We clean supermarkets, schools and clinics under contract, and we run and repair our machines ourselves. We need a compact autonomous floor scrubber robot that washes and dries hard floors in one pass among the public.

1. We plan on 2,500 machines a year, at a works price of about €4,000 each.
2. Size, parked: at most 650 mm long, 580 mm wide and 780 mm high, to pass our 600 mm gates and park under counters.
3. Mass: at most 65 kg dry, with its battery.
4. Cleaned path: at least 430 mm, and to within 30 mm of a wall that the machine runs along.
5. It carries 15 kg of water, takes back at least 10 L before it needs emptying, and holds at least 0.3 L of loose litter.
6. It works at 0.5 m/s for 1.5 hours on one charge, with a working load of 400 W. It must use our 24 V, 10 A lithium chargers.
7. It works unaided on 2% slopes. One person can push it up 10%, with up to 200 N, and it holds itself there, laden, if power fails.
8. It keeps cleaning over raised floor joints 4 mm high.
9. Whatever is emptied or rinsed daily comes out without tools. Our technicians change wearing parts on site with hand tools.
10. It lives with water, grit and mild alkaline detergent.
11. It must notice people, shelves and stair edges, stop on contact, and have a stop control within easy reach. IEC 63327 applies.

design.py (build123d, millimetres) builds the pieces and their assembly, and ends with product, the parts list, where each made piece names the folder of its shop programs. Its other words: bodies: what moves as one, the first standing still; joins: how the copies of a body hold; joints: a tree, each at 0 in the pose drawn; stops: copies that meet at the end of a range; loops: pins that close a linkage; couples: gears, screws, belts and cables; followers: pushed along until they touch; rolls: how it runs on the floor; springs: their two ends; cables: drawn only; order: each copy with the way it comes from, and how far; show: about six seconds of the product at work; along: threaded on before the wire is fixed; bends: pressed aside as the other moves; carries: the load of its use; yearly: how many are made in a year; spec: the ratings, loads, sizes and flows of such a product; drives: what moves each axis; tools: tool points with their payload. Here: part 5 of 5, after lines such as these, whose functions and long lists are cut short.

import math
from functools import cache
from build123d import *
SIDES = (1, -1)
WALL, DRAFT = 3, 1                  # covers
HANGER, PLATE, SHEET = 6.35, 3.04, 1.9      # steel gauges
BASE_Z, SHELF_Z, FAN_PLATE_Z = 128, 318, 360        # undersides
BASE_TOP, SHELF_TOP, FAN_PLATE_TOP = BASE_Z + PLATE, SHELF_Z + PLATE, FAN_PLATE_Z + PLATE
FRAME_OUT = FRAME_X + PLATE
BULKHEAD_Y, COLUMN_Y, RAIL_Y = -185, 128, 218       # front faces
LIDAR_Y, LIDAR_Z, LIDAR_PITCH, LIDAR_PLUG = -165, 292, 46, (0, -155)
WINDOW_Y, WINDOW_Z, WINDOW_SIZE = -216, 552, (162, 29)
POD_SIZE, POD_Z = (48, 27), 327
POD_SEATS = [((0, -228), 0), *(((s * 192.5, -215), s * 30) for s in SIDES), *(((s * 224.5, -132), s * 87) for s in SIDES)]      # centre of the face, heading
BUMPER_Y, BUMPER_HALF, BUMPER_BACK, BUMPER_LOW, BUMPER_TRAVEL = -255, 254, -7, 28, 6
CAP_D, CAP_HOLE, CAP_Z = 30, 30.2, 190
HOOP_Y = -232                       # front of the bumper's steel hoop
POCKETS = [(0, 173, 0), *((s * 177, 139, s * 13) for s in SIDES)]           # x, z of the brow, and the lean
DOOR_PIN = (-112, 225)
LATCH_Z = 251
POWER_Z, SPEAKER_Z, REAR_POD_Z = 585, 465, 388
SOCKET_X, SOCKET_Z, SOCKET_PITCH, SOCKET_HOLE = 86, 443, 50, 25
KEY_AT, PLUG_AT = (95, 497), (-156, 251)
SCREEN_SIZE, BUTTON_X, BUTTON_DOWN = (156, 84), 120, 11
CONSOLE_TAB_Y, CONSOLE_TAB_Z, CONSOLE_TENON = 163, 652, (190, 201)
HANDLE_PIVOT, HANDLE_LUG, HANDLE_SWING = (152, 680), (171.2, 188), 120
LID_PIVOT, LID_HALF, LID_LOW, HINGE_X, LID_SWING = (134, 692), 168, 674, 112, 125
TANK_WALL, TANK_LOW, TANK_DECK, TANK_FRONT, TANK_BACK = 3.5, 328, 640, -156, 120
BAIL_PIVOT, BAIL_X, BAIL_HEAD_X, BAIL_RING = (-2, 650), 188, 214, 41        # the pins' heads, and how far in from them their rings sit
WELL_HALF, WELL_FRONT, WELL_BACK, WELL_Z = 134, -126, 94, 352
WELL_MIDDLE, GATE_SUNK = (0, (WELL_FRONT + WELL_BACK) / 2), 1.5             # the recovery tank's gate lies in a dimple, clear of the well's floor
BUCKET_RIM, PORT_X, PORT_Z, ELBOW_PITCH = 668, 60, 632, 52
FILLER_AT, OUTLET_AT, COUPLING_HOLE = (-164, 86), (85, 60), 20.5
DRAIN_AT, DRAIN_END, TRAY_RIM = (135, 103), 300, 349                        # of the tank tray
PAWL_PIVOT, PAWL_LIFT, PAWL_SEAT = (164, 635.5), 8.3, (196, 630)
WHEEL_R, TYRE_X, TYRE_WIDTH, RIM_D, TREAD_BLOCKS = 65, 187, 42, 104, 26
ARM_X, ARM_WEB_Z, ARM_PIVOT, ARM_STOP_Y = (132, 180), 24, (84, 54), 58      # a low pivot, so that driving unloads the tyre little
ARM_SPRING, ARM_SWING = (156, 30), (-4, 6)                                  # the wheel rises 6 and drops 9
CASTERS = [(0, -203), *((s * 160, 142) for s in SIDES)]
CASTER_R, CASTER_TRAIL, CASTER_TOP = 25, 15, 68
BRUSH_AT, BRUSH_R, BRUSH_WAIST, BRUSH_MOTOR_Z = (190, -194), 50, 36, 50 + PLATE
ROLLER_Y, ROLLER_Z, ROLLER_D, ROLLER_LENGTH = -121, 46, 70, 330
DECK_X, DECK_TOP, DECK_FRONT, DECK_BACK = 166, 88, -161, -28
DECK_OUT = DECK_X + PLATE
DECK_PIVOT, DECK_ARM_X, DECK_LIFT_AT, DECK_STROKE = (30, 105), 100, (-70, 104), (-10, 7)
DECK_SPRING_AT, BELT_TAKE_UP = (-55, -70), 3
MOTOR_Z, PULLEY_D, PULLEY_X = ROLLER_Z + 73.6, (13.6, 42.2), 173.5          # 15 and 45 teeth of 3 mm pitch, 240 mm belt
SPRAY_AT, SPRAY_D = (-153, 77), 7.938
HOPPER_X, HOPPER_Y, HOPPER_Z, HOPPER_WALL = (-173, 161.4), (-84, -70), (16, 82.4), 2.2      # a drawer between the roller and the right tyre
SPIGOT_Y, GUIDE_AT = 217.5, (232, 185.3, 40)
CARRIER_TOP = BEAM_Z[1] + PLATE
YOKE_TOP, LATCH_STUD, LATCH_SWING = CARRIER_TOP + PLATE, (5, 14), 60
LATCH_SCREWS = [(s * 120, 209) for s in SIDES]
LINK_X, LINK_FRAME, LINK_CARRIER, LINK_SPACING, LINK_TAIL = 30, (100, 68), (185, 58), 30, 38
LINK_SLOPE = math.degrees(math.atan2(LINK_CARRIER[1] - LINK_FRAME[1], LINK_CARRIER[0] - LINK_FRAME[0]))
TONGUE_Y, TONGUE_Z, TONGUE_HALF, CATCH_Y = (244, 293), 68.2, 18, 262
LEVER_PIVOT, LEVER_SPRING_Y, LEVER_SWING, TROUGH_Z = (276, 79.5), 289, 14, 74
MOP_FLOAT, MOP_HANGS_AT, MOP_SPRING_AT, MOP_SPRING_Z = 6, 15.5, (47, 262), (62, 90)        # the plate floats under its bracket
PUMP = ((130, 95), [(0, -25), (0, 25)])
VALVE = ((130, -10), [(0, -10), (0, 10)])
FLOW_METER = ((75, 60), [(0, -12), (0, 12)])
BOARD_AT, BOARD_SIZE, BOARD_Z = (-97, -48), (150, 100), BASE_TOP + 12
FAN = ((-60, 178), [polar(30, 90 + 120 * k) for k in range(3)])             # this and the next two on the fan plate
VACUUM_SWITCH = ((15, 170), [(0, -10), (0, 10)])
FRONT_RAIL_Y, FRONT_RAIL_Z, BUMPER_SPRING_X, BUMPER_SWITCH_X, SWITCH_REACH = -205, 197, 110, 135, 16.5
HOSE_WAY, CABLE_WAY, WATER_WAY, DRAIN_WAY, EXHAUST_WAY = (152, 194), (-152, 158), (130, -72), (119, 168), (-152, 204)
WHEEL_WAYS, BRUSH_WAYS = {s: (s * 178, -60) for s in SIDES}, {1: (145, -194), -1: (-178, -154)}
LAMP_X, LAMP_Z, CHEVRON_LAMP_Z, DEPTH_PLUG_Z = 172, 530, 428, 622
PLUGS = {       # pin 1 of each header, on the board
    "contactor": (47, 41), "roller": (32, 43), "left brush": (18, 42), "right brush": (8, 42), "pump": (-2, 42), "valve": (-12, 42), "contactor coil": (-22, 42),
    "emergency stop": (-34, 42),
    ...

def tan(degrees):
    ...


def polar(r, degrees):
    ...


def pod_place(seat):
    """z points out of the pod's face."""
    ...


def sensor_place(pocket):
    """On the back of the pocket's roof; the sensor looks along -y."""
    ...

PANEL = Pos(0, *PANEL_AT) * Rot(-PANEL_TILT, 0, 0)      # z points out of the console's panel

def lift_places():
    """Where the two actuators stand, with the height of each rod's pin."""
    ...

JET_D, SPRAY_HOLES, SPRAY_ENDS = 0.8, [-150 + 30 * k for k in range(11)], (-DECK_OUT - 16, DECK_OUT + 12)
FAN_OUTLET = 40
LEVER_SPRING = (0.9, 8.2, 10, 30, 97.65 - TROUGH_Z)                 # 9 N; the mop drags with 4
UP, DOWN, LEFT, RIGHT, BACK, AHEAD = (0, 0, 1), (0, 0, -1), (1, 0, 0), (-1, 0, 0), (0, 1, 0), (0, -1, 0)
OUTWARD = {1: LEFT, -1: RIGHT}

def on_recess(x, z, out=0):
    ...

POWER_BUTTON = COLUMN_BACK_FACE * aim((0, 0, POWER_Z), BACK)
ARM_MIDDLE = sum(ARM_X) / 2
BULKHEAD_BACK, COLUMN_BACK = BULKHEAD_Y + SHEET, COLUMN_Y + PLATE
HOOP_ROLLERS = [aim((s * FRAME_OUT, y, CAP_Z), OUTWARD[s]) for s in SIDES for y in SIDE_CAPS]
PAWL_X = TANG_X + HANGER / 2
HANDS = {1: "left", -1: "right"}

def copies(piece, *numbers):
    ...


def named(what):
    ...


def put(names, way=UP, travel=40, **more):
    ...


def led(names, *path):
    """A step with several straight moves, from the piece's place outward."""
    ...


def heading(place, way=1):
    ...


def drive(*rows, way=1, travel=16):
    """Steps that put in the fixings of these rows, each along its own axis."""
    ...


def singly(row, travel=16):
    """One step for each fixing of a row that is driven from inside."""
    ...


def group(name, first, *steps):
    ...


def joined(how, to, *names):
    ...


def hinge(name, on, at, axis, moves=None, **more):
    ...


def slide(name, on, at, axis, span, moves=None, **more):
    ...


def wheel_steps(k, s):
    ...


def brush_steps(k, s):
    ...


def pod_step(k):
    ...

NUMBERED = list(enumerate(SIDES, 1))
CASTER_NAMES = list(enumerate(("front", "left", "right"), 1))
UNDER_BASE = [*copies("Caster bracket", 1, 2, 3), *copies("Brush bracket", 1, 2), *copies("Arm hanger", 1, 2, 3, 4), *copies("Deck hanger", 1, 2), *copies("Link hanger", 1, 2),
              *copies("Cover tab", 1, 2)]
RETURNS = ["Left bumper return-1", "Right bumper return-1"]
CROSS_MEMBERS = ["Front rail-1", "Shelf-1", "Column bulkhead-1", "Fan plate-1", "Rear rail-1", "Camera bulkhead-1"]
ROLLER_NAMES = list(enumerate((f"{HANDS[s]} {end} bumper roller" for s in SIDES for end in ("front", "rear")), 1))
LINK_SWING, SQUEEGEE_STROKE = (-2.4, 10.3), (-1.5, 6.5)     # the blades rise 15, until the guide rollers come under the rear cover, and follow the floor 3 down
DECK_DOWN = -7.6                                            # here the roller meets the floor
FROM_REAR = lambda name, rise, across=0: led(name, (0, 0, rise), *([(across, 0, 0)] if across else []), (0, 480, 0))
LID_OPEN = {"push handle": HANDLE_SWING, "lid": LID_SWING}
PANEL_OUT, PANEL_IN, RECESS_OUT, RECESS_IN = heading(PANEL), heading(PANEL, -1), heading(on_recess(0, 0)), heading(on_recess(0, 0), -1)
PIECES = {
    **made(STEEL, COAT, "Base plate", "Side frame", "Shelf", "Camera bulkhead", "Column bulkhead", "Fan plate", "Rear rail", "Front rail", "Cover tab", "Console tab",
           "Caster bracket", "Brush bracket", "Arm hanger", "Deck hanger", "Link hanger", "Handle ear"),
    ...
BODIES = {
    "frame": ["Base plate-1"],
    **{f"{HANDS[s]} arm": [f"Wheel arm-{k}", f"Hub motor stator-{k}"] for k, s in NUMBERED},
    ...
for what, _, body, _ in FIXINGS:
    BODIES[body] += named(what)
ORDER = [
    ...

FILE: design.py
    group("upper frame", "Side frame-1", *(put(name, RIGHT, 20) for name in CROSS_MEMBERS[:-1]), put("Console tab-1", RIGHT, 20), put("Console tab-2", BACK),
          put("Side frame-2", RIGHT), put(CROSS_MEMBERS[-1], AHEAD), put(copies("Cover tab", 3, 4), DOWN), put("Handle ear-1", LEFT), put("Handle ear-2", RIGHT), *drive("hoop nuts")),
    put("@upper frame"),
    *drive("upper seats", "rail seats", "base leads", "nose leads", "hose way", "column ways", "exhaust ways"), put(copies("Bumper switch", 1, 2), AHEAD),
    # Units on the base plate go in through the battery bay, and are screwed from below
    group("board", "Control board-1", *drive("standoffs"), *drive("board")),
    led("Computer-1", (0, 5, 0), (0, 0, 10), (0, 480, 0)), FROM_REAR(["Lift actuator-1", "Lift rod-1"], 50), FROM_REAR("@board", 10), *drive("board feet"),
    FROM_REAR("Wheel driver-1", 10), FROM_REAR("Contactor-1", 10),
    FROM_REAR("Solenoid valve-1", 10), FROM_REAR("Water pump-1", 10), FROM_REAR(["Lift actuator-2", "Lift rod-2"], 50), FROM_REAR("Flow meter-1", 10), *drive("units"),
    put("Fuse-1", DOWN), *drive("fuses"), put(["Suction fan-1", "Vacuum switch-1"], BACK, 120), *drive("fan", travel=60),
    put(copies("Port elbow", 1, 2), BACK, 110), *drive("elbows"), put(copies("Port seal", 1, 2), AHEAD),
    *(put([f"Caster {part}-{k}" for part in ("stem", "fork", "wheel")], DOWN, 60) for k, _ in CASTER_NAMES),
    *(led(name, (0, 0, 16), way) for name, way in zip(named("casters"), ((0, -60, 0), (70, 0, 0), (-70, 0, 0)))),
    *(put([f"Side brush motor-{k}", f"Side brush shaft-{k}"], OUTWARD[s], 60) for k, s in NUMBERED), *drive("brush motors"),
    # Brush deck
    group("shaft", "Drive shaft-1", put(["Bearing outer ring-1", "Bearing inner ring-1"], LEFT, 45)),
    group("spindle", "Bearing housing-1", put("@shaft", RIGHT, 70), put(["Bearing outer ring-2", "Bearing inner ring-2"], LEFT)),
    group("idler", "Idler cover-1", put(["Bearing outer ring-3", "Bearing inner ring-3"], LEFT), put("Idler hub-1", LEFT)),
    group("deck", "Deck housing-1", put("Drive plate-1", LEFT), put("Idler plate-1", RIGHT), put([*copies("Deck arm", 1, 2), "Lift lug-1"]),
          put("Hopper rail-1", DOWN), *drive("hopper rail"),
          put("Spray tube-1", LEFT, 380), put("Spray plug-1", RIGHT, 12),
          *drive("deck bushes", way=-1, travel=8), *drive("deck seat"), put("@spindle", LEFT, 70), *drive("bearing housing"), put("Drive pin-1", BACK, 30),
          put("Roller pulley-1", LEFT), put("Pulley set screw-1", BACK, 20),
          put(["Roller motor-1", "Roller motor shaft-1"], RIGHT, 25), *drive("roller motor"), put("Motor pulley-1", LEFT),
          {"put": ["Toothed belt-1"], "in_place": "wound"},     # an endless belt, slipped over the pulleys and then tensioned
          put("Belt cover-1", LEFT), *drive("belt cover"), put("Roller brush-1", RIGHT, 350), put("@idler", RIGHT, 60), *drive("idler cover")),
    put("Deck spring-1", DOWN, 60), put("@deck", DOWN, 160), *drive("deck pivots"), put("Lift pin-1", LEFT, 220),
    # Squeegee
    group("lower link", "Lower link-1", *drive("lower bushes", way=-1, travel=8)),
    group("upper link", "Upper link-1", *drive("upper bushes", way=-1, travel=8), put("Link buffer-1", LEFT, 10)),
    group("yoke", "Squeegee yoke-1", put(copies("Carrier cheek", 1, 2)), put("@lower link", AHEAD, 60), put("@upper link"), *drive("links to carrier")),
    put("@yoke", DOWN, 130), *drive("links to frame"), put("Lift pin-2", LEFT, 200),
    # Wheels and side brushes
    *(step for k, s in NUMBERED for step in wheel_steps(k, s)), *drive("arm pivots", "arm stops"),
    *(step for k, s in NUMBERED for step in brush_steps(k, s)),
    # Covers
    put("Light bar-4", LEFT), put("Light bar-5", RIGHT),
    *(step for k, s in NUMBERED for step in (put(f"{HANDS[s].title()} side cover-1", OUTWARD[s], 60), put(f"Badge-{k}", OUTWARD[s]))), *singly("side covers"), pod_step(4),
    pod_step(5),
    put("Slot floor-1", AHEAD, 300), *drive("floor"),
    group("ceiling", "Slot ceiling-1", put("Lidar-1", DOWN, 60), *drive("lidar")), put("@ceiling", AHEAD, 330), *drive("ceiling"),
    put(["Stereo camera-1", "Depth camera-1", *copies("Light bar", 1, 2, 3)], AHEAD), *drive("cameras"), put("Sensor belt-1", AHEAD, 90), pod_step(1), pod_step(2), pod_step(3),
    *singly("sensor belt", 45), put("Tank tray-1", UP, 400), *drive("tray"), put("Tank coupling-1", UP, 50), put("Coupling nut-1", DOWN), *singly("tank bay"),
    group("nose", "Front shell-1", put(["Left lamp lens-1", "Right lamp lens-1", "Chevron lens-1"], BACK, 120), put(["Left flank foot-1", "Right flank foot-1"], BACK, 120)),
    put("@nose", AHEAD, 130),
    put("Face panel-1", AHEAD, 60), put("Camera window-1", AHEAD), *singly("front covers", 45),
    # Tanks
    group("tank", "Clean tank-1", put("Tank valve-1", DOWN), put("Tank handle-1"), put("Tank handle pin-1", LEFT, 45), put("Tank handle pin-2", RIGHT, 45),
          put(named("bail rings"), UP, 20), put("Filler cap-1")),
    group("strainer", "Strainer-1", put("O-ring-1", BACK, 12)), group("float", ["Float cage-1", "Float ball-1"], put("O-ring-2", BACK, 12)),
    group("recovery", "Recovery tank-1", led("@strainer", (0, -25, 0), (0, 0, 120)), led("@float", (0, -25, 0), (0, 0, 130)), put("Tank grip-1"), *drive("grip")),
    put("@tank", UP, 400), put("@recovery", UP, 330),
    # Handle, lid and console
    *drive("handle stops", "handle washers", "pawl pegs"), *drive("pawl spacers"), led(copies("Handle pawl", 1, 2), (0, 0, 10), (0, -19, 0), (0, 0, 80)), *drive("pawls", travel=35),
    put(copies("Pawl spring", 1, 2), BACK),
    group("handle", "Push handle-1", put(copies("Handle tang", 1, 2), DOWN), *drive("tangs")),
    group("lid", "Lid-1", put("Lid gasket-1", DOWN), *(put([f"Hinge arm-{k}", f"Hinge leaf-{k}"], DOWN) for k, _ in NUMBERED), *drive("hinge arms"),
          put("Lid latch-1", DOWN), *drive("lid latch")),
    group("console", "Console-1", put("Touchscreen-1", PANEL_IN, 20), put(["Emergency stop button-1", "Go button-1"], PANEL_OUT),
          put(["Emergency stop contacts-1", "Panel nut-1"], PANEL_IN, 28)),
    put("@handle", UP, 60), *drive("handle springs", way=-1), *drive("handle", travel=35),
    put("@lid", UP, 60), *drive("hinge leaves"), put("@console", UP, 100), *singly("console", 60),
    # Battery and rear cover
    put("Battery-1", BACK, 150), *drive("battery", "battery top"), led("Battery plug-1", (0, 0, 14), (0, 100, 0)),
    put("Door spacer-1"), put("Battery door-1", BACK), put("Door pin-1", UP, 240),
    group("rear", "Rear cover-1", put(["Left rear lens-1", "Right rear lens-1"], BACK, 60), put(["Charge socket-1", "Charge lamp-1"], RECESS_OUT), *drive("socket"),
          *drive("socket nuts", way=-1),
          put("Speaker-1", RECESS_IN), put("Ultrasonic pod-6", BACK), put("Power button-1", heading(POWER_BUTTON)), put("Panel nut-2", heading(POWER_BUTTON, -1)),
          *drive("service plug")),
    put("@rear", BACK, 120), *drive("rear cover"), put(copies("Rear pad", 1, 2, 3), BACK), put("Door latch-1", BACK),
    # Bumper; and what the user takes off by hand: hopper, squeegee and mop
    put(copies("Bumper spring", 1, 2), AHEAD), group("hoop", "Bumper hoop-1", *drive("hoop seats")), put("@hoop", AHEAD, 240),
    *(put([f"Roller stud-{k}", f"Track roller-{k}"], heading(place), 20) for k, place in enumerate(HOOP_ROLLERS, 1)),
    group("bumper", "Bumper-1", put(RETURNS[0], RIGHT, 10), put(RETURNS[1], LEFT, 10), put("Rub strip-1", AHEAD, 100),
          *(put(f"Floor sensor-{k}", heading(sensor_place(p) * Rot(-90, 0, 0)), 12) for k, p in enumerate(POCKETS, 1))),
    put("@bumper", AHEAD, 280), *drive("bumper", travel=32), *drive("bumper caps"),
    group("hopper", "Hopper-1", put("Pot magnet-1", LEFT), *drive("magnet nut"), put("Hopper flap-1", AHEAD)), put("@hopper", RIGHT, 440),
    group("cuff", "Hose cuff-1", put("Hose clip-1", LEFT)),
    group("squeegee", "Squeegee beam-1", put("Rear blade-1", BACK), put("Rear clamp strip-1", BACK), put("Front blade-1", AHEAD), put("Front clamp strip-1", AHEAD),
          *drive("clamps"), put("Squeegee carrier-1"), *drive("carrier"), put("@cuff"), put(copies("Guide roller", 1, 2)), *drive("guides"), put(copies("Squeegee latch", 1, 2))),
    put("@squeegee", BACK, 110),
    group("mop", "Mop bracket-1", put(copies("Mop spring", 1, 2), DOWN, 80), put("Mop plate-1", DOWN, 80), *drive("mop washers"), *drive("mop"), put("Mop pad-1", DOWN)),
    put("@mop", BACK, 110), put("Lever spring-1"), put("Mop lever-1"),
    put("Lever pin-1", LEFT, 55), put("Lever pin-2", RIGHT, 55),
]

JOINS = [
    # MIG stitch welds, the stainless spray tube with 309L wire; the nuts are projection welded
    *joined("weld", "Base plate-1", *UNDER_BASE, *copies("Side frame", 1, 2)), *joined("weld", "Side frame-1", *CROSS_MEMBERS), *joined("weld", "Side frame-2", *CROSS_MEMBERS),
    *([name, f"Side frame-{k}", "weld"] for k, _ in NUMBERED for name in (f"Console tab-{k}", *copies("Weld nut M6", 2 * k - 1, 2 * k), f"Handle ear-{k}")),
    *joined("weld", "Column bulkhead-1", *copies("Console tab", 1, 2)),
    *joined("weld", "Fan plate-1", *copies("Cover tab", 3, 4)),
    *joined("weld", "Deck housing-1", "Drive plate-1", "Idler plate-1", *copies("Deck arm", 1, 2), "Lift lug-1"),
    *joined("weld", "Spray tube-1", "Drive plate-1", "Idler plate-1"),
    *joined("weld", "Squeegee yoke-1", *copies("Carrier cheek", 1, 2)),
    *joined("press", "Base plate-1", *named("upper seats"), *named("base leads"), *named("hose way"), named("exhaust ways")[0]),
    *joined("press", "Camera bulkhead-1", *named("nose leads")),
    *joined("press", "Fan plate-1", *named("column ways"), named("exhaust ways")[1]), *joined("press", "Deck housing-1", *named("deck seat")),
    *joined("press", "Front rail-1", *named("rail seats")), *joined("press", "Bumper hoop-1", *named("hoop seats")),
    *(join for k, s in NUMBERED for join in (
        *joined("press", f"Wheel arm-{k}", *named(f"{HANDS[s]} bushes"), *named(f"{HANDS[s]} seat")), [f"Tyre-{k}", f"Tyre ring-{k}", "glue"],
        [f"Wheel cap-{k}", f"Wheel cover-{k}", "press"],
        [named("deck bushes")[k - 1], f"Deck arm-{k}", "press"], [f"Tank handle pin-{k}", "Clean tank-1", "press"],
        [f"Port seal-{k}", "Column bulkhead-1", "glue"],
        [f"Badge-{k}", f"{HANDS[s].title()} side cover-1", "glue"], [f"Ultrasonic pod-{k + 3}", f"{HANDS[s].title()} side cover-1", "press"],
        [f"Light bar-{k + 3}", f"Side frame-{k}", "glue"])),
    *joined("press", "Lower link-1", *named("lower bushes")), *joined("press", "Upper link-1", *named("upper bushes")), ["Link buffer-1", "Upper link-1", "glue"],
    *joined("press", "Bearing housing-1", *copies("Bearing outer ring", 1, 2)), *joined("press", "Drive shaft-1", *copies("Bearing inner ring", 1, 2), "Drive pin-1"),
    ["Bearing outer ring-3", "Idler cover-1", "press"], *joined("press", "Idler hub-1", "Bearing inner ring-3", "Roller brush-1"),
    ["Motor pulley-1", "Roller motor shaft-1", "press"], ["Hopper flap-1", "Hopper-1", "glue"], ["Battery plug-1", "Battery-1", "press"],
    ["Hose cuff-1", "Squeegee beam-1", "press"], ["Hose clip-1", "Hose cuff-1", "clamp"], *joined("press", "Mop bracket-1", *copies("Lever pin", 1, 2)),
    ["Mop pad-1", "Mop plate-1", "glue"],       # it clings to hook tape that is glued to the plate, and peels off for washing
    *joined("press", "Sensor belt-1", *copies("Ultrasonic pod", 1, 2, 3)), *joined("glue", "Camera bulkhead-1", *copies("Light bar", 1, 2, 3)),
    ["Camera window-1", "Face panel-1", "glue"],
    *joined("glue", "Front shell-1", "Left flank foot-1", "Right flank foot-1", "Left lamp lens-1", "Right lamp lens-1", "Chevron lens-1"),
    *joined("glue", "Rear cover-1", "Left rear lens-1", "Right rear lens-1", "Speaker-1", "Charge lamp-1"),
    *joined("press", "Rear cover-1", "Ultrasonic pod-6", *named("service plug"), *copies("Rear pad", 1, 2, 3)), ["Touchscreen-1", "Console-1", "glue"],
    *joined("press", "Bumper-1", *named("bumper caps"), *copies("Floor sensor", 1, 2, 3)), *joined("glue", "Bumper-1", "Rub strip-1", *RETURNS),
    ["Door pin-1", "Fan plate-1", "press"], ["Door latch-1", "Battery door-1", "clamp"], ["Lid gasket-1", "Lid-1", "press"],
    ["Tank valve-1", "Clean tank-1", "weld"],       # spin welded
    ["Filler cap-1", "Clean tank-1", "press"], *joined("press", "O-ring-1", "Recovery tank-1", "Strainer-1"), *joined("press", "O-ring-2", "Recovery tank-1", "Float cage-1"),
]

JOINTS = [
    *(hinge(f"{HANDS[s]} suspension", "frame", (s * ARM_MIDDLE, *ARM_PIVOT), LEFT, f"{HANDS[s]} arm", range=list(ARM_SWING), holds_by="load") for s in SIDES),
    *(hinge(f"{HANDS[s]} wheel", f"{HANDS[s]} arm", (s * (TYRE_X + TYRE_WIDTH / 2), 0, WHEEL_R), LEFT) for s in SIDES),
    *(hinge(f"{name} caster", "frame", (*CASTERS[k - 1], CASTER_TOP - 7), UP) for k, name in CASTER_NAMES),
    *(hinge(f"{name} caster wheel", f"{name} caster", (CASTERS[k - 1][0], CASTERS[k - 1][1] + CASTER_TRAIL, CASTER_R), LEFT) for k, name in CASTER_NAMES),
    *(hinge(f"{HANDS[s]} brush", "frame", (s * BRUSH_AT[0], BRUSH_AT[1], BRUSH_MOTOR_Z), (0, 0, -s)) for s in SIDES),       # both sweep inward
    # Where the two lifts go past the floor, the deck stays behind on its roller, and the blades fold
    slide("deck lift", "frame", lift_places()[0], UP, DECK_STROKE, "deck rod"),
    hinge("deck", "frame", (0, *DECK_PIVOT), LEFT, range=[-4.2, 5.9]),
    slide("hopper", "deck", (0, HOPPER_Y[0], HOPPER_Z[1]), RIGHT, (0, 2 * DECK_OUT), comes_out=True, holds_by=["Pot magnet-1", "Drive plate-1"]),
    hinge("roller", "deck", (0, ROLLER_Y, ROLLER_Z), LEFT),
    hinge("roller motor", "deck", (DECK_X, ROLLER_Y, MOTOR_Z), LEFT),
    slide("squeegee lift", "frame", lift_places()[1], DOWN, SQUEEGEE_STROKE, "squeegee rod"),
    hinge("lower link", "frame", (0, *LINK_FRAME), LEFT, range=list(LINK_SWING)),
    hinge("upper link", "frame", (0, LINK_FRAME[0], LINK_FRAME[1] + LINK_SPACING), LEFT, range=list(LINK_SWING)),
    hinge("squeegee", "lower link", (0, *LINK_CARRIER), RIGHT, range=list(LINK_SWING)),
    slide("squeegee beam", "squeegee", (0, LATCH_SCREWS[0][1], CARRIER_TOP), BACK, (0, 40), comes_out=True, after={f"{HANDS[s]} latch": LATCH_SWING for s in SIDES},
          holds_by=["Squeegee latch-1", "Squeegee yoke-1"]),
    *({**hinge(f"{HANDS[s]} latch", "squeegee beam", (*LATCH_SCREWS[k - 1], YOKE_TOP), UP, range=[0, LATCH_SWING]), "type": "screw", "pitch": 0.8} for k, s in NUMBERED),
    *(hinge(f"{HANDS[s]} guide", "squeegee beam", (s * GUIDE_AT[0], *GUIDE_AT[1:]), UP) for s in SIDES),
    slide("mop", "squeegee beam", (0, CATCH_Y, TONGUE_Z), BACK, (0, 50), comes_out=True, after={"mop lever": LEVER_SWING}, holds_by=["Mop lever-1", "Squeegee carrier-1"]),
    hinge("mop lever", "mop", (0, *LEVER_PIVOT), RIGHT, range=[0, LEVER_SWING]),
    slide("mop plate", "mop", (0, MOP_SPRING_AT[1], MOP_HANGS_AT), UP, (0, MOP_FLOAT)),
    slide("bumper", "frame", (0, HOOP_Y, CAP_Z), BACK, (0, BUMPER_TRAVEL)),
    *(hinge(name, "frame", tuple(HOOP_ROLLERS[k - 1].position), LEFT) for k, name in ROLLER_NAMES),
    # In manual work the driver holds the brakes off, and the robot is pushed by its locked handle
    hinge("push handle", "frame", (0, *HANDLE_PIVOT), RIGHT, range=[0, HANDLE_SWING], holds_by=[named("handle springs")[0], "Push handle-1"]),

    *(hinge(f"{HANDS[s]} pawl", "frame", (s * PAWL_X, *PAWL_PIVOT), RIGHT, range=[-1, PAWL_LIFT + 1]) for s in SIDES),
    hinge("lid", "frame", (0, *LID_PIVOT), RIGHT, range=[0, LID_SWING], after={"push handle": HANDLE_SWING}, holds_by=["Hinge leaf-1", "Hinge arm-1"]),
    slide("clean tank", "frame", (0, 0, TANK_LOW), UP, (0, 380), comes_out=True, after=LID_OPEN, holds_by="hand"),
    slide("recovery tank", "clean tank", (0, 0, WELL_Z), UP, (0, 350), comes_out=True, after=LID_OPEN, holds_by="hand"),
    hinge("tank handle", "clean tank", (0, *BAIL_PIVOT), RIGHT, range=[0, 90], after=LID_OPEN, holds_by="hand"),
    hinge("door", "frame", (*DOOR_PIN, LATCH_Z), UP, range=[0, 90], holds_by=["Door latch-1", "Rear cover-1"]),
]


def cable(d, finish, *corners):
    """A run through corners (x, y, z), on the frame unless a body follows; each corner is rounded to 3.3 diameters where there is room."""
    at, bodies = [Vector(c[:3]) for c in corners], [c[3] if len(c) > 3 else "frame" for c in corners]
    ways = [(b - a).normalized() for a, b in zip(at, at[1:])]
    wanted = [0, *(3.3 * d * tan(a.get_angle(b) / 2) for a, b in zip(ways, ways[1:])), 0]
    shares = [min(1, ((b - a).length - 1) / max(u + v, 0.01)) for a, b, u, v in zip(at, at[1:], wanted, wanted[1:])]
    points = [(bodies[0], at[0], ways[0])]
    for k in range(1, len(at) - 1):
        back = max(wanted[k] * min(shares[k - 1:k + 1]), 0.4)
        points += [(bodies[k], at[k] - ways[k - 1] * back, ways[k - 1]), (bodies[k], at[k] + ways[k] * back, ways[k])]
    points.append((bodies[-1], at[-1], ways[-1]))
    return {"d": d, "finish": finish, "through": [[body, [round(c, 1) for c in p], [round(c, 3) for c in way]] for body, p, way in points]}


def from_plug(name, z):
    x, y = (a + b for a, b in zip(BOARD_AT, PLUGS[name]))
    return [(x, y, BOARD_Z + 1.6), (x, y, z)]


def from_computer(x, z):
    return [(x, -112, BASE_TOP + 48), (x, -112, z)]


def up_column(lane, low, high):
    """Back along the right side and up through the fan plate; twelve lanes."""
    x, y = CABLE_WAY[0] + 9 * (lane % 4 - 1.5), CABLE_WAY[1] + 10 * (lane // 4 - 1)
    return [(x, 70, low), (x, y, low), (x, y, high)]


def from_fuses(lane):
    """Out of the fuse block's underside and down beside the battery; five lanes."""
    y = 180 + 8 * lane
    return [(112, y, FAN_PLATE_Z - 30), (112, y, 282 - 9 * lane)]


def up_wedge(x, low, y):
    """Up behind the lidar slot's wedge, then forward under the shelf."""
    return [(x, -62, low), (x, -62, 309), (x, y, 309)]


def pod_back(seat, out=0):
    return tuple((pod_place(seat) * Pos(0, 0, -13 - out)).position)


def sensor_side(pocket, x, z):
    return (*(sensor_place(pocket) * Pos(x, 4, z)).position, "bumper")


def panel_back(x, down, depth):
    return [tuple((PANEL * Pos(x, down, -depth - out)).position) for out in (18, 0)]


RED, BLUE, SHEATH, HOSE = "red rubber", "blue rubber", "black rubber", "#d9dde0 rubber"
WATER_Z, DRIVER_TOP, STUD_Z = BASE_TOP + 30, BASE_TOP + 32, BASE_TOP + 58

# Rails: battery 24 V 30 Ah, through its plug to the fuse block, whose bus takes every minus lead.
#   40 A, 6 mm2: wheel driver. 15 A, 2.5 mm2 each: suction fan; control board; charge socket, which the pack's charge port keeps dead without a charger.
#   The contactor's three poles cut the wheel driver, the fan and the board's motor rail; its coil runs through the emergency stop's NC contacts.
#   Logic rail 24 V 3 A through the power button; from it, on the board: 12 V 2 A (computer), 12 V 2 A (lidar, screen, lights), 5 V 1 A (sensors), 3.3 V.
# Wheel driver: hub motors 2 x 4.2 A (11 A peak), with their encoders and their brakes, 2 x 0.2 A, which close when it loses power. Suction fan 8.3 A, own driver, speed line from the board.
#   On the board's MOSFETs: roller 5 A, side brushes 2 x 0.45 A behind resettable fuses, pump 0.2 A, valve 0.13 A, contactor coil 0.13 A; on its two bridges: lifts 2 x 0.5 A, with their potentiometers.
# Inputs of the board: six pods (RS-485), three floor sensors, two bumper switches, go button, stop sense; the charger's pilot, which bars driving;
#   the flow meter (clean tank empty) and the vacuum switch (float shut: recovery tank full), either of which ends the scrubbing. CAN joins board, wheel driver and computer.
# The computer takes the lidar, both cameras, the screen and the speaker. Each cable but the single battery wires holds both leads.
CABLES = [
    # From the battery's plug to the fuse block, with slack to lay the plug aside
    cable(5.5, RED, (-62, 196, 327), (-35, 196, 327), (-10, 158, 334), (18, 158, 340), (38, 190, 345), (60, 190, 345)),
    cable(5.5, BLUE, (-62, 203, 317), (-30, 203, 317), (-6, 168, 320), (16, 168, 326), (36, 200, 335), (60, 200, 335)),
    cable(6, SHEATH, (-72, 190, 326), (-72, 145, 326), (68, 145, 335), (68, 178, 335)),
    # Fuse block, contactor, wheel driver, board, fan, charge socket
    cable(5.5, RED, *from_fuses(0), (112, -10, 282), (79, -45, 232), (79, -45, STUD_Z)),
    cable(5.5, RED, (61, -45, STUD_Z), (61, -45, 226), (20, -5, 226), (-38, 16, 226), (-38, 16, DRIVER_TOP)),
    cable(5.5, BLUE, *from_fuses(1), (112, 92, 273), (-50, 92, 273), (-50, 92, DRIVER_TOP)),
    cable(7, SHEATH, *from_fuses(2), (112, 10, 264), (79, -35, 220), (79, -35, STUD_Z)),
    cable(7, SHEATH, *from_plug("battery", 255), (112, 35, 255), *from_fuses(3)[::-1]),
    cable(3, SHEATH, *from_plug("charger", 246), (-40, 20, 246), (112, 45, 246), *from_fuses(4)[::-1]),
    cable(7, SHEATH, *from_plug("contactor", 204), (20, -55, 220), (61, -55, 220), (61, -55, STUD_Z)),
    cable(7, SHEATH, (76, 178, 351), (76, 137, 351), (-105, 137, 345), *up_column(3, 335, 400)[1:], (-110, 160, 412), (FAN[0][0] - 35, 168, 412)),
    cable(7, SHEATH, (60, 182, 353), (-60, 182, 345), *up_column(11, 335, 470)[1:], (-120, 142, 505), (SOCKET_X, 138, 505), (SOCKET_X, 165, SOCKET_Z),
          tuple(on_recess(SOCKET_X, SOCKET_Z, -26).position)),
    cable(3, SHEATH, *from_plug("contactor coil", 170), (-108, 5, 170), (-10, 5, 170), (30, -45, 170), (53, -45, 170)),
    cable(3, SHEATH, tuple(on_recess(SOCKET_X + 12, SOCKET_Z, -20).position), (115, 209, SOCKET_Z), (112, 195, 470), (KEY_AT[0], 192, KEY_AT[1]),
          tuple(on_recess(*KEY_AT, -14).position)),
    # Motors
    cable(7, SHEATH, (-155, 16, DRIVER_TOP), (-155, 16, 188), (-178, -20, 188), (*WHEEL_WAYS[-1], 188), (*WHEEL_WAYS[-1], 115), (-145, -25, 115), (-145, -10, WHEEL_R, "right arm"),
          (-TYRE_X + 21, 0, WHEEL_R, "right arm")),
    cable(7, SHEATH, (-62, 16, DRIVER_TOP), (-62, 16, 212), (0, -2, 212), (100, -15, 226), (*WHEEL_WAYS[1], 226), (*WHEEL_WAYS[1], 115), (145, -25, 115),
          (145, -10, WHEEL_R, "left arm"), (TYRE_X - 21, 0, WHEEL_R, "left arm")),
    cable(6, SHEATH, *from_plug("roller", 208), (-18, -100, 208), (30, -135, 215), (DECK_X - 85, ROLLER_Y, 185, "deck"), (DECK_X - 85, ROLLER_Y, MOTOR_Z + 26, "deck")),
    cable(4, SHEATH, *from_plug("left brush", 193), (-22, -102, 193), (20, -170, 185), (100, -175, 170), (*BRUSH_WAYS[1], 160), (*BRUSH_WAYS[1], 108),
          (BRUSH_AT[0] - 17, BRUSH_AT[1], 108)),
    cable(4, SHEATH, *from_plug("right brush", 190), (-150, -78, 190), (-178, -82, 190), (*BRUSH_WAYS[-1], 190), (*BRUSH_WAYS[-1], 116), (-158, -160, 116),
          (-158, BRUSH_AT[1], 114), (17 - BRUSH_AT[0], BRUSH_AT[1], 114)),
    cable(3, SHEATH, *from_plug("pump", 190), (-90, 5, 190), (10, 5, 190), (90, 12, 175), (PUMP[0][0] + 20, 60, 200), (PUMP[0][0], 115, 200), (PUMP[0][0], 115, BASE_TOP + 45)),
    cable(3, SHEATH, *from_plug("valve", 184), (-100, 5, 184), (10, 1, 184), (VALVE[0][0] - 12, VALVE[0][1], 184)),
    cable(4, SHEATH, *from_plug("deck lift", 180), (-14, -39, 180)),
    cable(4, SHEATH, *from_plug("squeegee lift", 165), (-21, -54, 165), (-21, 0, 177), (10, 31, 175), (21.5, 31, 175)),
    cable(3, SHEATH, *from_plug("flow meter", 168), (-60, -30, 168), (-15, -5, 164), (50, -5, 164), (FLOW_METER[0][0], 20, 148), (FLOW_METER[0][0], FLOW_METER[0][1] - 22, 148)),
    cable(3, SHEATH, *from_plug("vacuum switch", 217), *up_column(4, 217, 375), (-140, 136, 380), (VACUUM_SWITCH[0][0] - 30, 136, 380), (VACUUM_SWITCH[0][0] - 8, VACUUM_SWITCH[0][1] - 18, 380)),
    cable(3, SHEATH, *from_plug("fan speed", 198), (-60, -30, 198), (-110, 30, 198), *up_column(7, 198, 388), (FAN[0][0] - 36, FAN[0][1], 388)),
    # Computer and CAN
    cable(4, SHEATH, *from_plug("computer", 200), (-157, -54, 200), (-157, -70, 200), (-168, -90, 200), *from_computer(-162, 200)[::-1]),
    cable(3, SHEATH, *from_plug("computer can", 192), *from_computer(-108, 192)[::-1]),
    cable(3, SHEATH, *from_plug("wheel can", 177), (-97, 16, 177), (-97, 16, DRIVER_TOP)),
    # Column
    cable(4, SHEATH, *from_plug("emergency stop", 222), *up_column(2, 222, 560), *panel_back(-BUTTON_X, BUTTON_DOWN, 45)),
    cable(4, SHEATH, *from_plug("go button", 214), *up_column(6, 214, 560), (-100, 184, 580), (BUTTON_X, 184, 580), *panel_back(BUTTON_X, BUTTON_DOWN, 26)),
    cable(4, SHEATH, *from_plug("power button", 204), (-152, 30, 204), *up_column(10, 204, 550), (-100, 198, 560), (0, 195, 560), (0, 195, POWER_Z), (0, 213, POWER_Z - 1)),
    cable(4, SHEATH, *from_plug("screen", 212), (-173, -22, 212), *up_column(0, 212, 530), (-155, 138, 540), (-20, 138, 545), (-20, 160, 620), *panel_back(-20, 0, 16)),
    cable(5, SHEATH, *from_computer(-151, 228), *up_column(1, 228, 515), (-146, 138, 525), (20, 138, 535), (20, 160, 620), *panel_back(20, 0, 16)),
    cable(3, SHEATH, *from_computer(-140, 220), *up_column(5, 220, 500), (-100, 205, 500), (0, 200, 500), (0, 198, SPEAKER_Z), tuple(on_recess(0, SPEAKER_Z, -WALL - 16).position)),
    cable(4, SHEATH, *from_plug("rear pod", 209), *up_column(9, 209, 378), (-100, 222, 378), (-50, 222, REAR_POD_Z), (-24, 224, REAR_POD_Z)),
    cable(3, SHEATH, *from_plug("rear lights", 172), (-173, -62, 172), (-173, 40, 172), *up_column(8, 172, 420), (-FRAME_OUT - 2, 180, 420), (-FRAME_OUT - 2, 200, 420)),
    cable(3, SHEATH, (-FRAME_OUT - 2, 200, 480), (-FRAME_OUT - 2, 175, 480), (-150, 136, 490), (150, 136, 490), (FRAME_OUT + 2, 175, 480), (FRAME_OUT + 2, 200, 480)),
    # Nose
    cable(3, SHEATH, *from_plug("lidar", 235), *up_wedge(-26, 235, -130), (-3, LIDAR_PLUG[1], 309), (-3, LIDAR_PLUG[1], LIDAR_Z)),
    cable(4, SHEATH, *from_computer(-32, 226), *up_wedge(-10, 226, -130), (2, LIDAR_PLUG[1], 309), (2, LIDAR_PLUG[1], LIDAR_Z)),
    cable(4, SHEATH, *from_computer(-43, 226), *up_wedge(-36, 226, -168), (-36, -168, 500), (0, -168, WINDOW_Z), (0, BULKHEAD_Y, WINDOW_Z)),
    cable(4, SHEATH, *from_computer(-54, 226), *up_wedge(-44, 226, -168), (-44, -168, 570), (0, -168, DEPTH_PLUG_Z), (0, BULKHEAD_Y, DEPTH_PLUG_Z)),
    cable(3, SHEATH, *from_plug("front lights", 224), *up_wedge(-52, 224, -174), (-52, -174, 400), (0, -174, CHEVRON_LAMP_Z), (0, BULKHEAD_Y, CHEVRON_LAMP_Z)),
    *(cable(3, SHEATH, (s * 2, BULKHEAD_Y, CHEVRON_LAMP_Z), (s * 2, -173, CHEVRON_LAMP_Z), (s * 60, -173, 465), (s * LAMP_X, -173, LAMP_Z - 50),
            (s * LAMP_X, BULKHEAD_Y, LAMP_Z - 50)) for s in SIDES),
    cable(4, SHEATH, *from_plug("front pods", 233), (-20, -90, 233), (30, -62, 233), (30, -62, 309), (30, -195, 309), (8, -198, POD_Z), pod_back(POD_SEATS[0])),
    *(cable(4, SHEATH, (s * 24, -220, POD_Z), (s * 60, -205, POD_Z), (s * 150, -198, POD_Z + 3), pod_back(POD_SEATS[k])) for k, s in NUMBERED),
    *(cable(4, SHEATH, pod_back(POD_SEATS[k]), pod_back(POD_SEATS[k], 8), (s * 202, -192, POD_Z), (s * 202, -145, POD_Z), pod_back(POD_SEATS[k + 2])) for k, s in NUMBERED),
    # Bumper
    *(cable(3, SHEATH, *from_plug("bumper", 197 + 4 * k), (-68, -130, 197 + 4 * k), (-20, -145, 197 + 4 * k), (s * BUMPER_SWITCH_X, -165, FRONT_RAIL_Z),
            (s * BUMPER_SWITCH_X, -188, FRONT_RAIL_Z)) for k, s in NUMBERED),
    cable(4, SHEATH, *from_plug("floor sensors", 185), (-115, -101, 185), (-12, -104, 185), (-12, -170, 160), (0, -200, 168), (0, -222, 170, "bumper"), sensor_side(POCKETS[0], 0, -6.5)),
    *(cable(3, SHEATH, sensor_side(POCKETS[0], s * 12, 0), sensor_side(POCKETS[0], s * 28, 0), (s * 60, -240, 165, "bumper"), sensor_side(POCKETS[k], -s * 32, 0),
            sensor_side(POCKETS[k], -s * 12, 0)) for k, s in NUMBERED),
    # Clean water: tank, flow meter, pump, valve, spray tube
    cable(9, HOSE, (*OUTLET_AT, SHELF_TOP + WALL - 38), (*OUTLET_AT, 262), (*FLOW_METER[0], 200), (*FLOW_METER[0], BASE_TOP + 40)),
    cable(9, HOSE, *((FLOW_METER[0][0], FLOW_METER[0][1] + 14, z) for z in (BASE_TOP + 40, 228)), *((PUMP[0][0], PUMP[0][1] - 22, z) for z in (228, BASE_TOP + 62))),
    cable(9, HOSE, (PUMP[0][0], PUMP[0][1] - 49, WATER_Z), (VALVE[0][0], VALVE[0][1] + 29, WATER_Z)),
    cable(9, HOSE, (VALVE[0][0], VALVE[0][1] - 29, WATER_Z), (*WATER_WAY, WATER_Z), (*WATER_WAY, 107), (205, -80, 107), (212, -118, 105), (212, *SPRAY_AT, "deck"),
          (SPRAY_ENDS[1], *SPRAY_AT, "deck")),
    cable(16, HOSE, (*DRAIN_AT, DRAIN_END), (*DRAIN_AT, 272), (*DRAIN_WAY, 220), (*DRAIN_WAY, 112)),      # the tray's drain drips ahead of the squeegee
    # Suction: squeegee, recovery tank, fan. The exhaust is piped out through the base plate, and the vacuum switch is tapped off the fan's inlet
    cable(28, SHEATH, (31, SPIGOT_Y, 74, "squeegee beam"), (60, SPIGOT_Y, 74, "squeegee beam"), (90, HOSE_WAY[1], 68), (*HOSE_WAY, 68), (*HOSE_WAY, 430), (PORT_X + 60, 158, 520),
          (PORT_X, 158, 560), (PORT_X, 158, PORT_Z - 38)),
    cable(28, SHEATH, (-PORT_X, 158, PORT_Z - 38), (-PORT_X, 158, 565), (*FAN[0], 515), (*FAN[0], FAN_PLATE_TOP + 122)),
    cable(28, SHEATH, (*EXHAUST_WAY, FAN_PLATE_TOP + FAN_OUTLET), (*EXHAUST_WAY, 110)),
    cable(6, HOSE, (FAN[0][0] + 24, FAN[0][1], FAN_PLATE_TOP + 112), (*VACUUM_SWITCH[0], FAN_PLATE_TOP + 112), (*VACUUM_SWITCH[0], FAN_PLATE_TOP + 32)),
]

product = {
    "name": "Autonomous floor scrubber robot",
    "yearly": 2500,
    "pieces": PIECES,
    "bodies": BODIES,
    "joins": JOINS,
    "joints": JOINTS,
    "stops": [
        *({"joint": f"{HANDS[s]} suspension", "at": at, "between": [f"Wheel arm-{k}", named("arm stops")[k - 1]]} for k, s in NUMBERED for at in ARM_SWING),
        *({"joint": "bumper", "at": at, "between": ["Bumper hoop-1", "Track roller-1"]} for at in (0, BUMPER_TRAVEL)),
        {"joint": "push handle", "at": HANDLE_SWING, "between": ["Push handle-1", named("handle stops")[0]]},
        {"joint": "lid", "at": LID_SWING, "between": ["Hinge arm-1", "Hinge leaf-1"]},
        {"joint": "clean tank", "at": 0, "between": ["Clean tank-1", "Tank tray-1"]},
        {"joint": "recovery tank", "at": 0, "between": ["Recovery tank-1", "Clean tank-1"]},
        {"joint": "hopper", "at": 0, "between": ["Pot magnet-1", "Drive plate-1"]},
        {"joint": "squeegee beam", "at": 0, "between": ["Squeegee latch-1", "Squeegee yoke-1"]},
        {"joint": "mop plate", "at": 0, "between": ["Mop plate-1", named("mop washers")[0]]},
        {"joint": "mop plate", "at": MOP_FLOAT, "between": ["Mop plate-1", "Mop bracket-1"]},
        {"joint": "mop", "at": 0, "between": ["Mop bracket-1", "Squeegee carrier-1"]},
        *({"joint": "mop lever", "at": at, "between": ["Mop lever-1", "Mop bracket-1"]} for at in (0, LEVER_SWING)),
    ],
    "loops": [
        {"type": "slot", "between": ["upper link", "squeegee rod"], "at": list(lift_places()[1]), "axis": list(LEFT), "along": [0, *polar(1, LINK_SLOPE)]},
        {"between": ["upper link", "squeegee"], "at": [0, LINK_CARRIER[0], LINK_CARRIER[1] + LINK_SPACING], "axis": list(LEFT)},
    ],
    "followers": [{"joint": "deck", "between": ["Lift lug-1", "Lift pin-1"], "toward": 1},
                  *({"joint": f"{HANDS[s]} pawl", "between": [f"Handle pawl-{k}", f"Handle tang-{k}"], "toward": 1} for k, s in NUMBERED)],
    "couples": [{"follows": "roller motor", "drive": "roller", "between": ["Motor pulley-1", "Roller pulley-1"], "belt": "Toothed belt-1"}],
    "bends": [["Door latch-1", "Rear cover-1"], ["Lid latch-1", "Front shell-1"]],
    "springs": [
        *({"copy": f"Wheel spring-{k}", "from": ["frame", [s * ARM_SPRING[0], ARM_SPRING[1], BASE_Z]],
           "to": [f"{HANDS[s]} arm", [s * ARM_SPRING[0], ARM_SPRING[1], ARM_WEB_Z + PLATE]]} for k, s in NUMBERED),
        *({"copy": f"Bumper spring-{k}", "from": ["frame", [s * BUMPER_SPRING_X, FRONT_RAIL_Y, FRONT_RAIL_Z]],
           "to": ["bumper", [s * BUMPER_SPRING_X, HOOP_Y + PLATE, FRONT_RAIL_Z]]} for k, s in NUMBERED),
        *({"copy": f"Pawl spring-{k}", "from": ["frame", [s * PAWL_X, PAWL_SEAT[0], CONSOLE_TAB_Z]], "to": [f"{HANDS[s]} pawl", [s * PAWL_X, *PAWL_SEAT]]} for k, s in NUMBERED),
        *({"copy": f"Mop spring-{k}", **{end: [body, [s * MOP_SPRING_AT[0], MOP_SPRING_AT[1], z]] for end, body, z in zip(("to", "from"), ("mop plate", "mop"), MOP_SPRING_Z)}}
          for k, s in NUMBERED),
        {"copy": "Deck spring-1", "from": ["frame", [*DECK_SPRING_AT, BASE_Z]], "to": ["deck", [*DECK_SPRING_AT, DECK_TOP]]},
        {"copy": "Lever spring-1", "from": ["mop", [0, LEVER_SPRING_Y, TROUGH_Z]], "to": ["mop lever", [0, LEVER_SPRING_Y, TROUGH_Z + LEVER_SPRING[4]]]},
    ],
    "drives": [
        *({"joint": f"{HANDS[s]} wheel", "by": [f"Hub motor stator-{k}", f"Hub motor rotor-{k}"], "rated": 4, "peak": 10, "speed": 441, "brake": True} for k, s in NUMBERED),
        *({"joint": f"{HANDS[s]} brush", "by": [f"Side brush motor-{k}", f"Side brush shaft-{k}"], "rated": 0.5, "peak": 1.2, "speed": 900} for k, s in NUMBERED),
        {"joint": "roller", "by": ["Roller motor-1", "Roller motor shaft-1"], "rated": 1.3, "peak": 2.5, "speed": 4800},
        *({"joint": f"{name} lift", "by": [f"Lift actuator-{k}", f"Lift rod-{k}"], "rated": 200, "peak": 300, "speed": 10} for k, name in ((1, "deck"), (2, "squeegee"))),
    ],
    "rolls": {"along": list(AHEAD), "wheels": [*([f"{HANDS[s]} wheel", f"Tyre-{k}"] for k, s in NUMBERED),
                                               *([f"{name} caster wheel", f"Caster wheel-{k}"] for k, name in CASTER_NAMES)]},
    "tools": [{"on": "Clean tank-1", "at": [*WELL_MIDDLE, WELL_Z], "payload_kg": 15}],       # a full clean tank; the water moves from one tank to the other
    "carries": [{"on": ["Tank tray-1"], "newtons": 210}],
    "cables": CABLES,
    "order": ORDER,
    "show": [
        {"move": {"squeegee lift": SQUEEGEE_STROKE[1], "deck lift": DECK_STROKE[1]}, "seconds": 0.6},
        {"move": {"squeegee lift": 0, "deck lift": DECK_DOWN}, "seconds": 0.8},
        {"move": {"roll": 600, "roller": 2880, "left brush": 1080, "right brush": 1080}, "seconds": 2.6, "steady": True},
        {"move": {"squeegee lift": SQUEEGEE_STROKE[1], "deck lift": 0, "push handle": HANDLE_SWING}, "seconds": 1.2},
        {"move": {"lid": LID_SWING}, "seconds": 0.9},
    ],
    "spec": {"grams": 55000, "size": [None, None, 700], "volts": 24, "watts": 400, "run_hours": 1.5, "flows": [
        {"of": "water", "bar": 0.03, "in": [*FILLER_AT, TANK_DECK], "out": [*OUTLET_AT, SHELF_TOP + WALL - 36], "bore": 4},
        {"of": "air", "bar": 0.07, "in": [PORT_X, COLUMN_BACK + 27, PORT_Z - 36], "out": [-PORT_X, COLUMN_BACK + 27, PORT_Z - 36], "bore": 18}]},
}
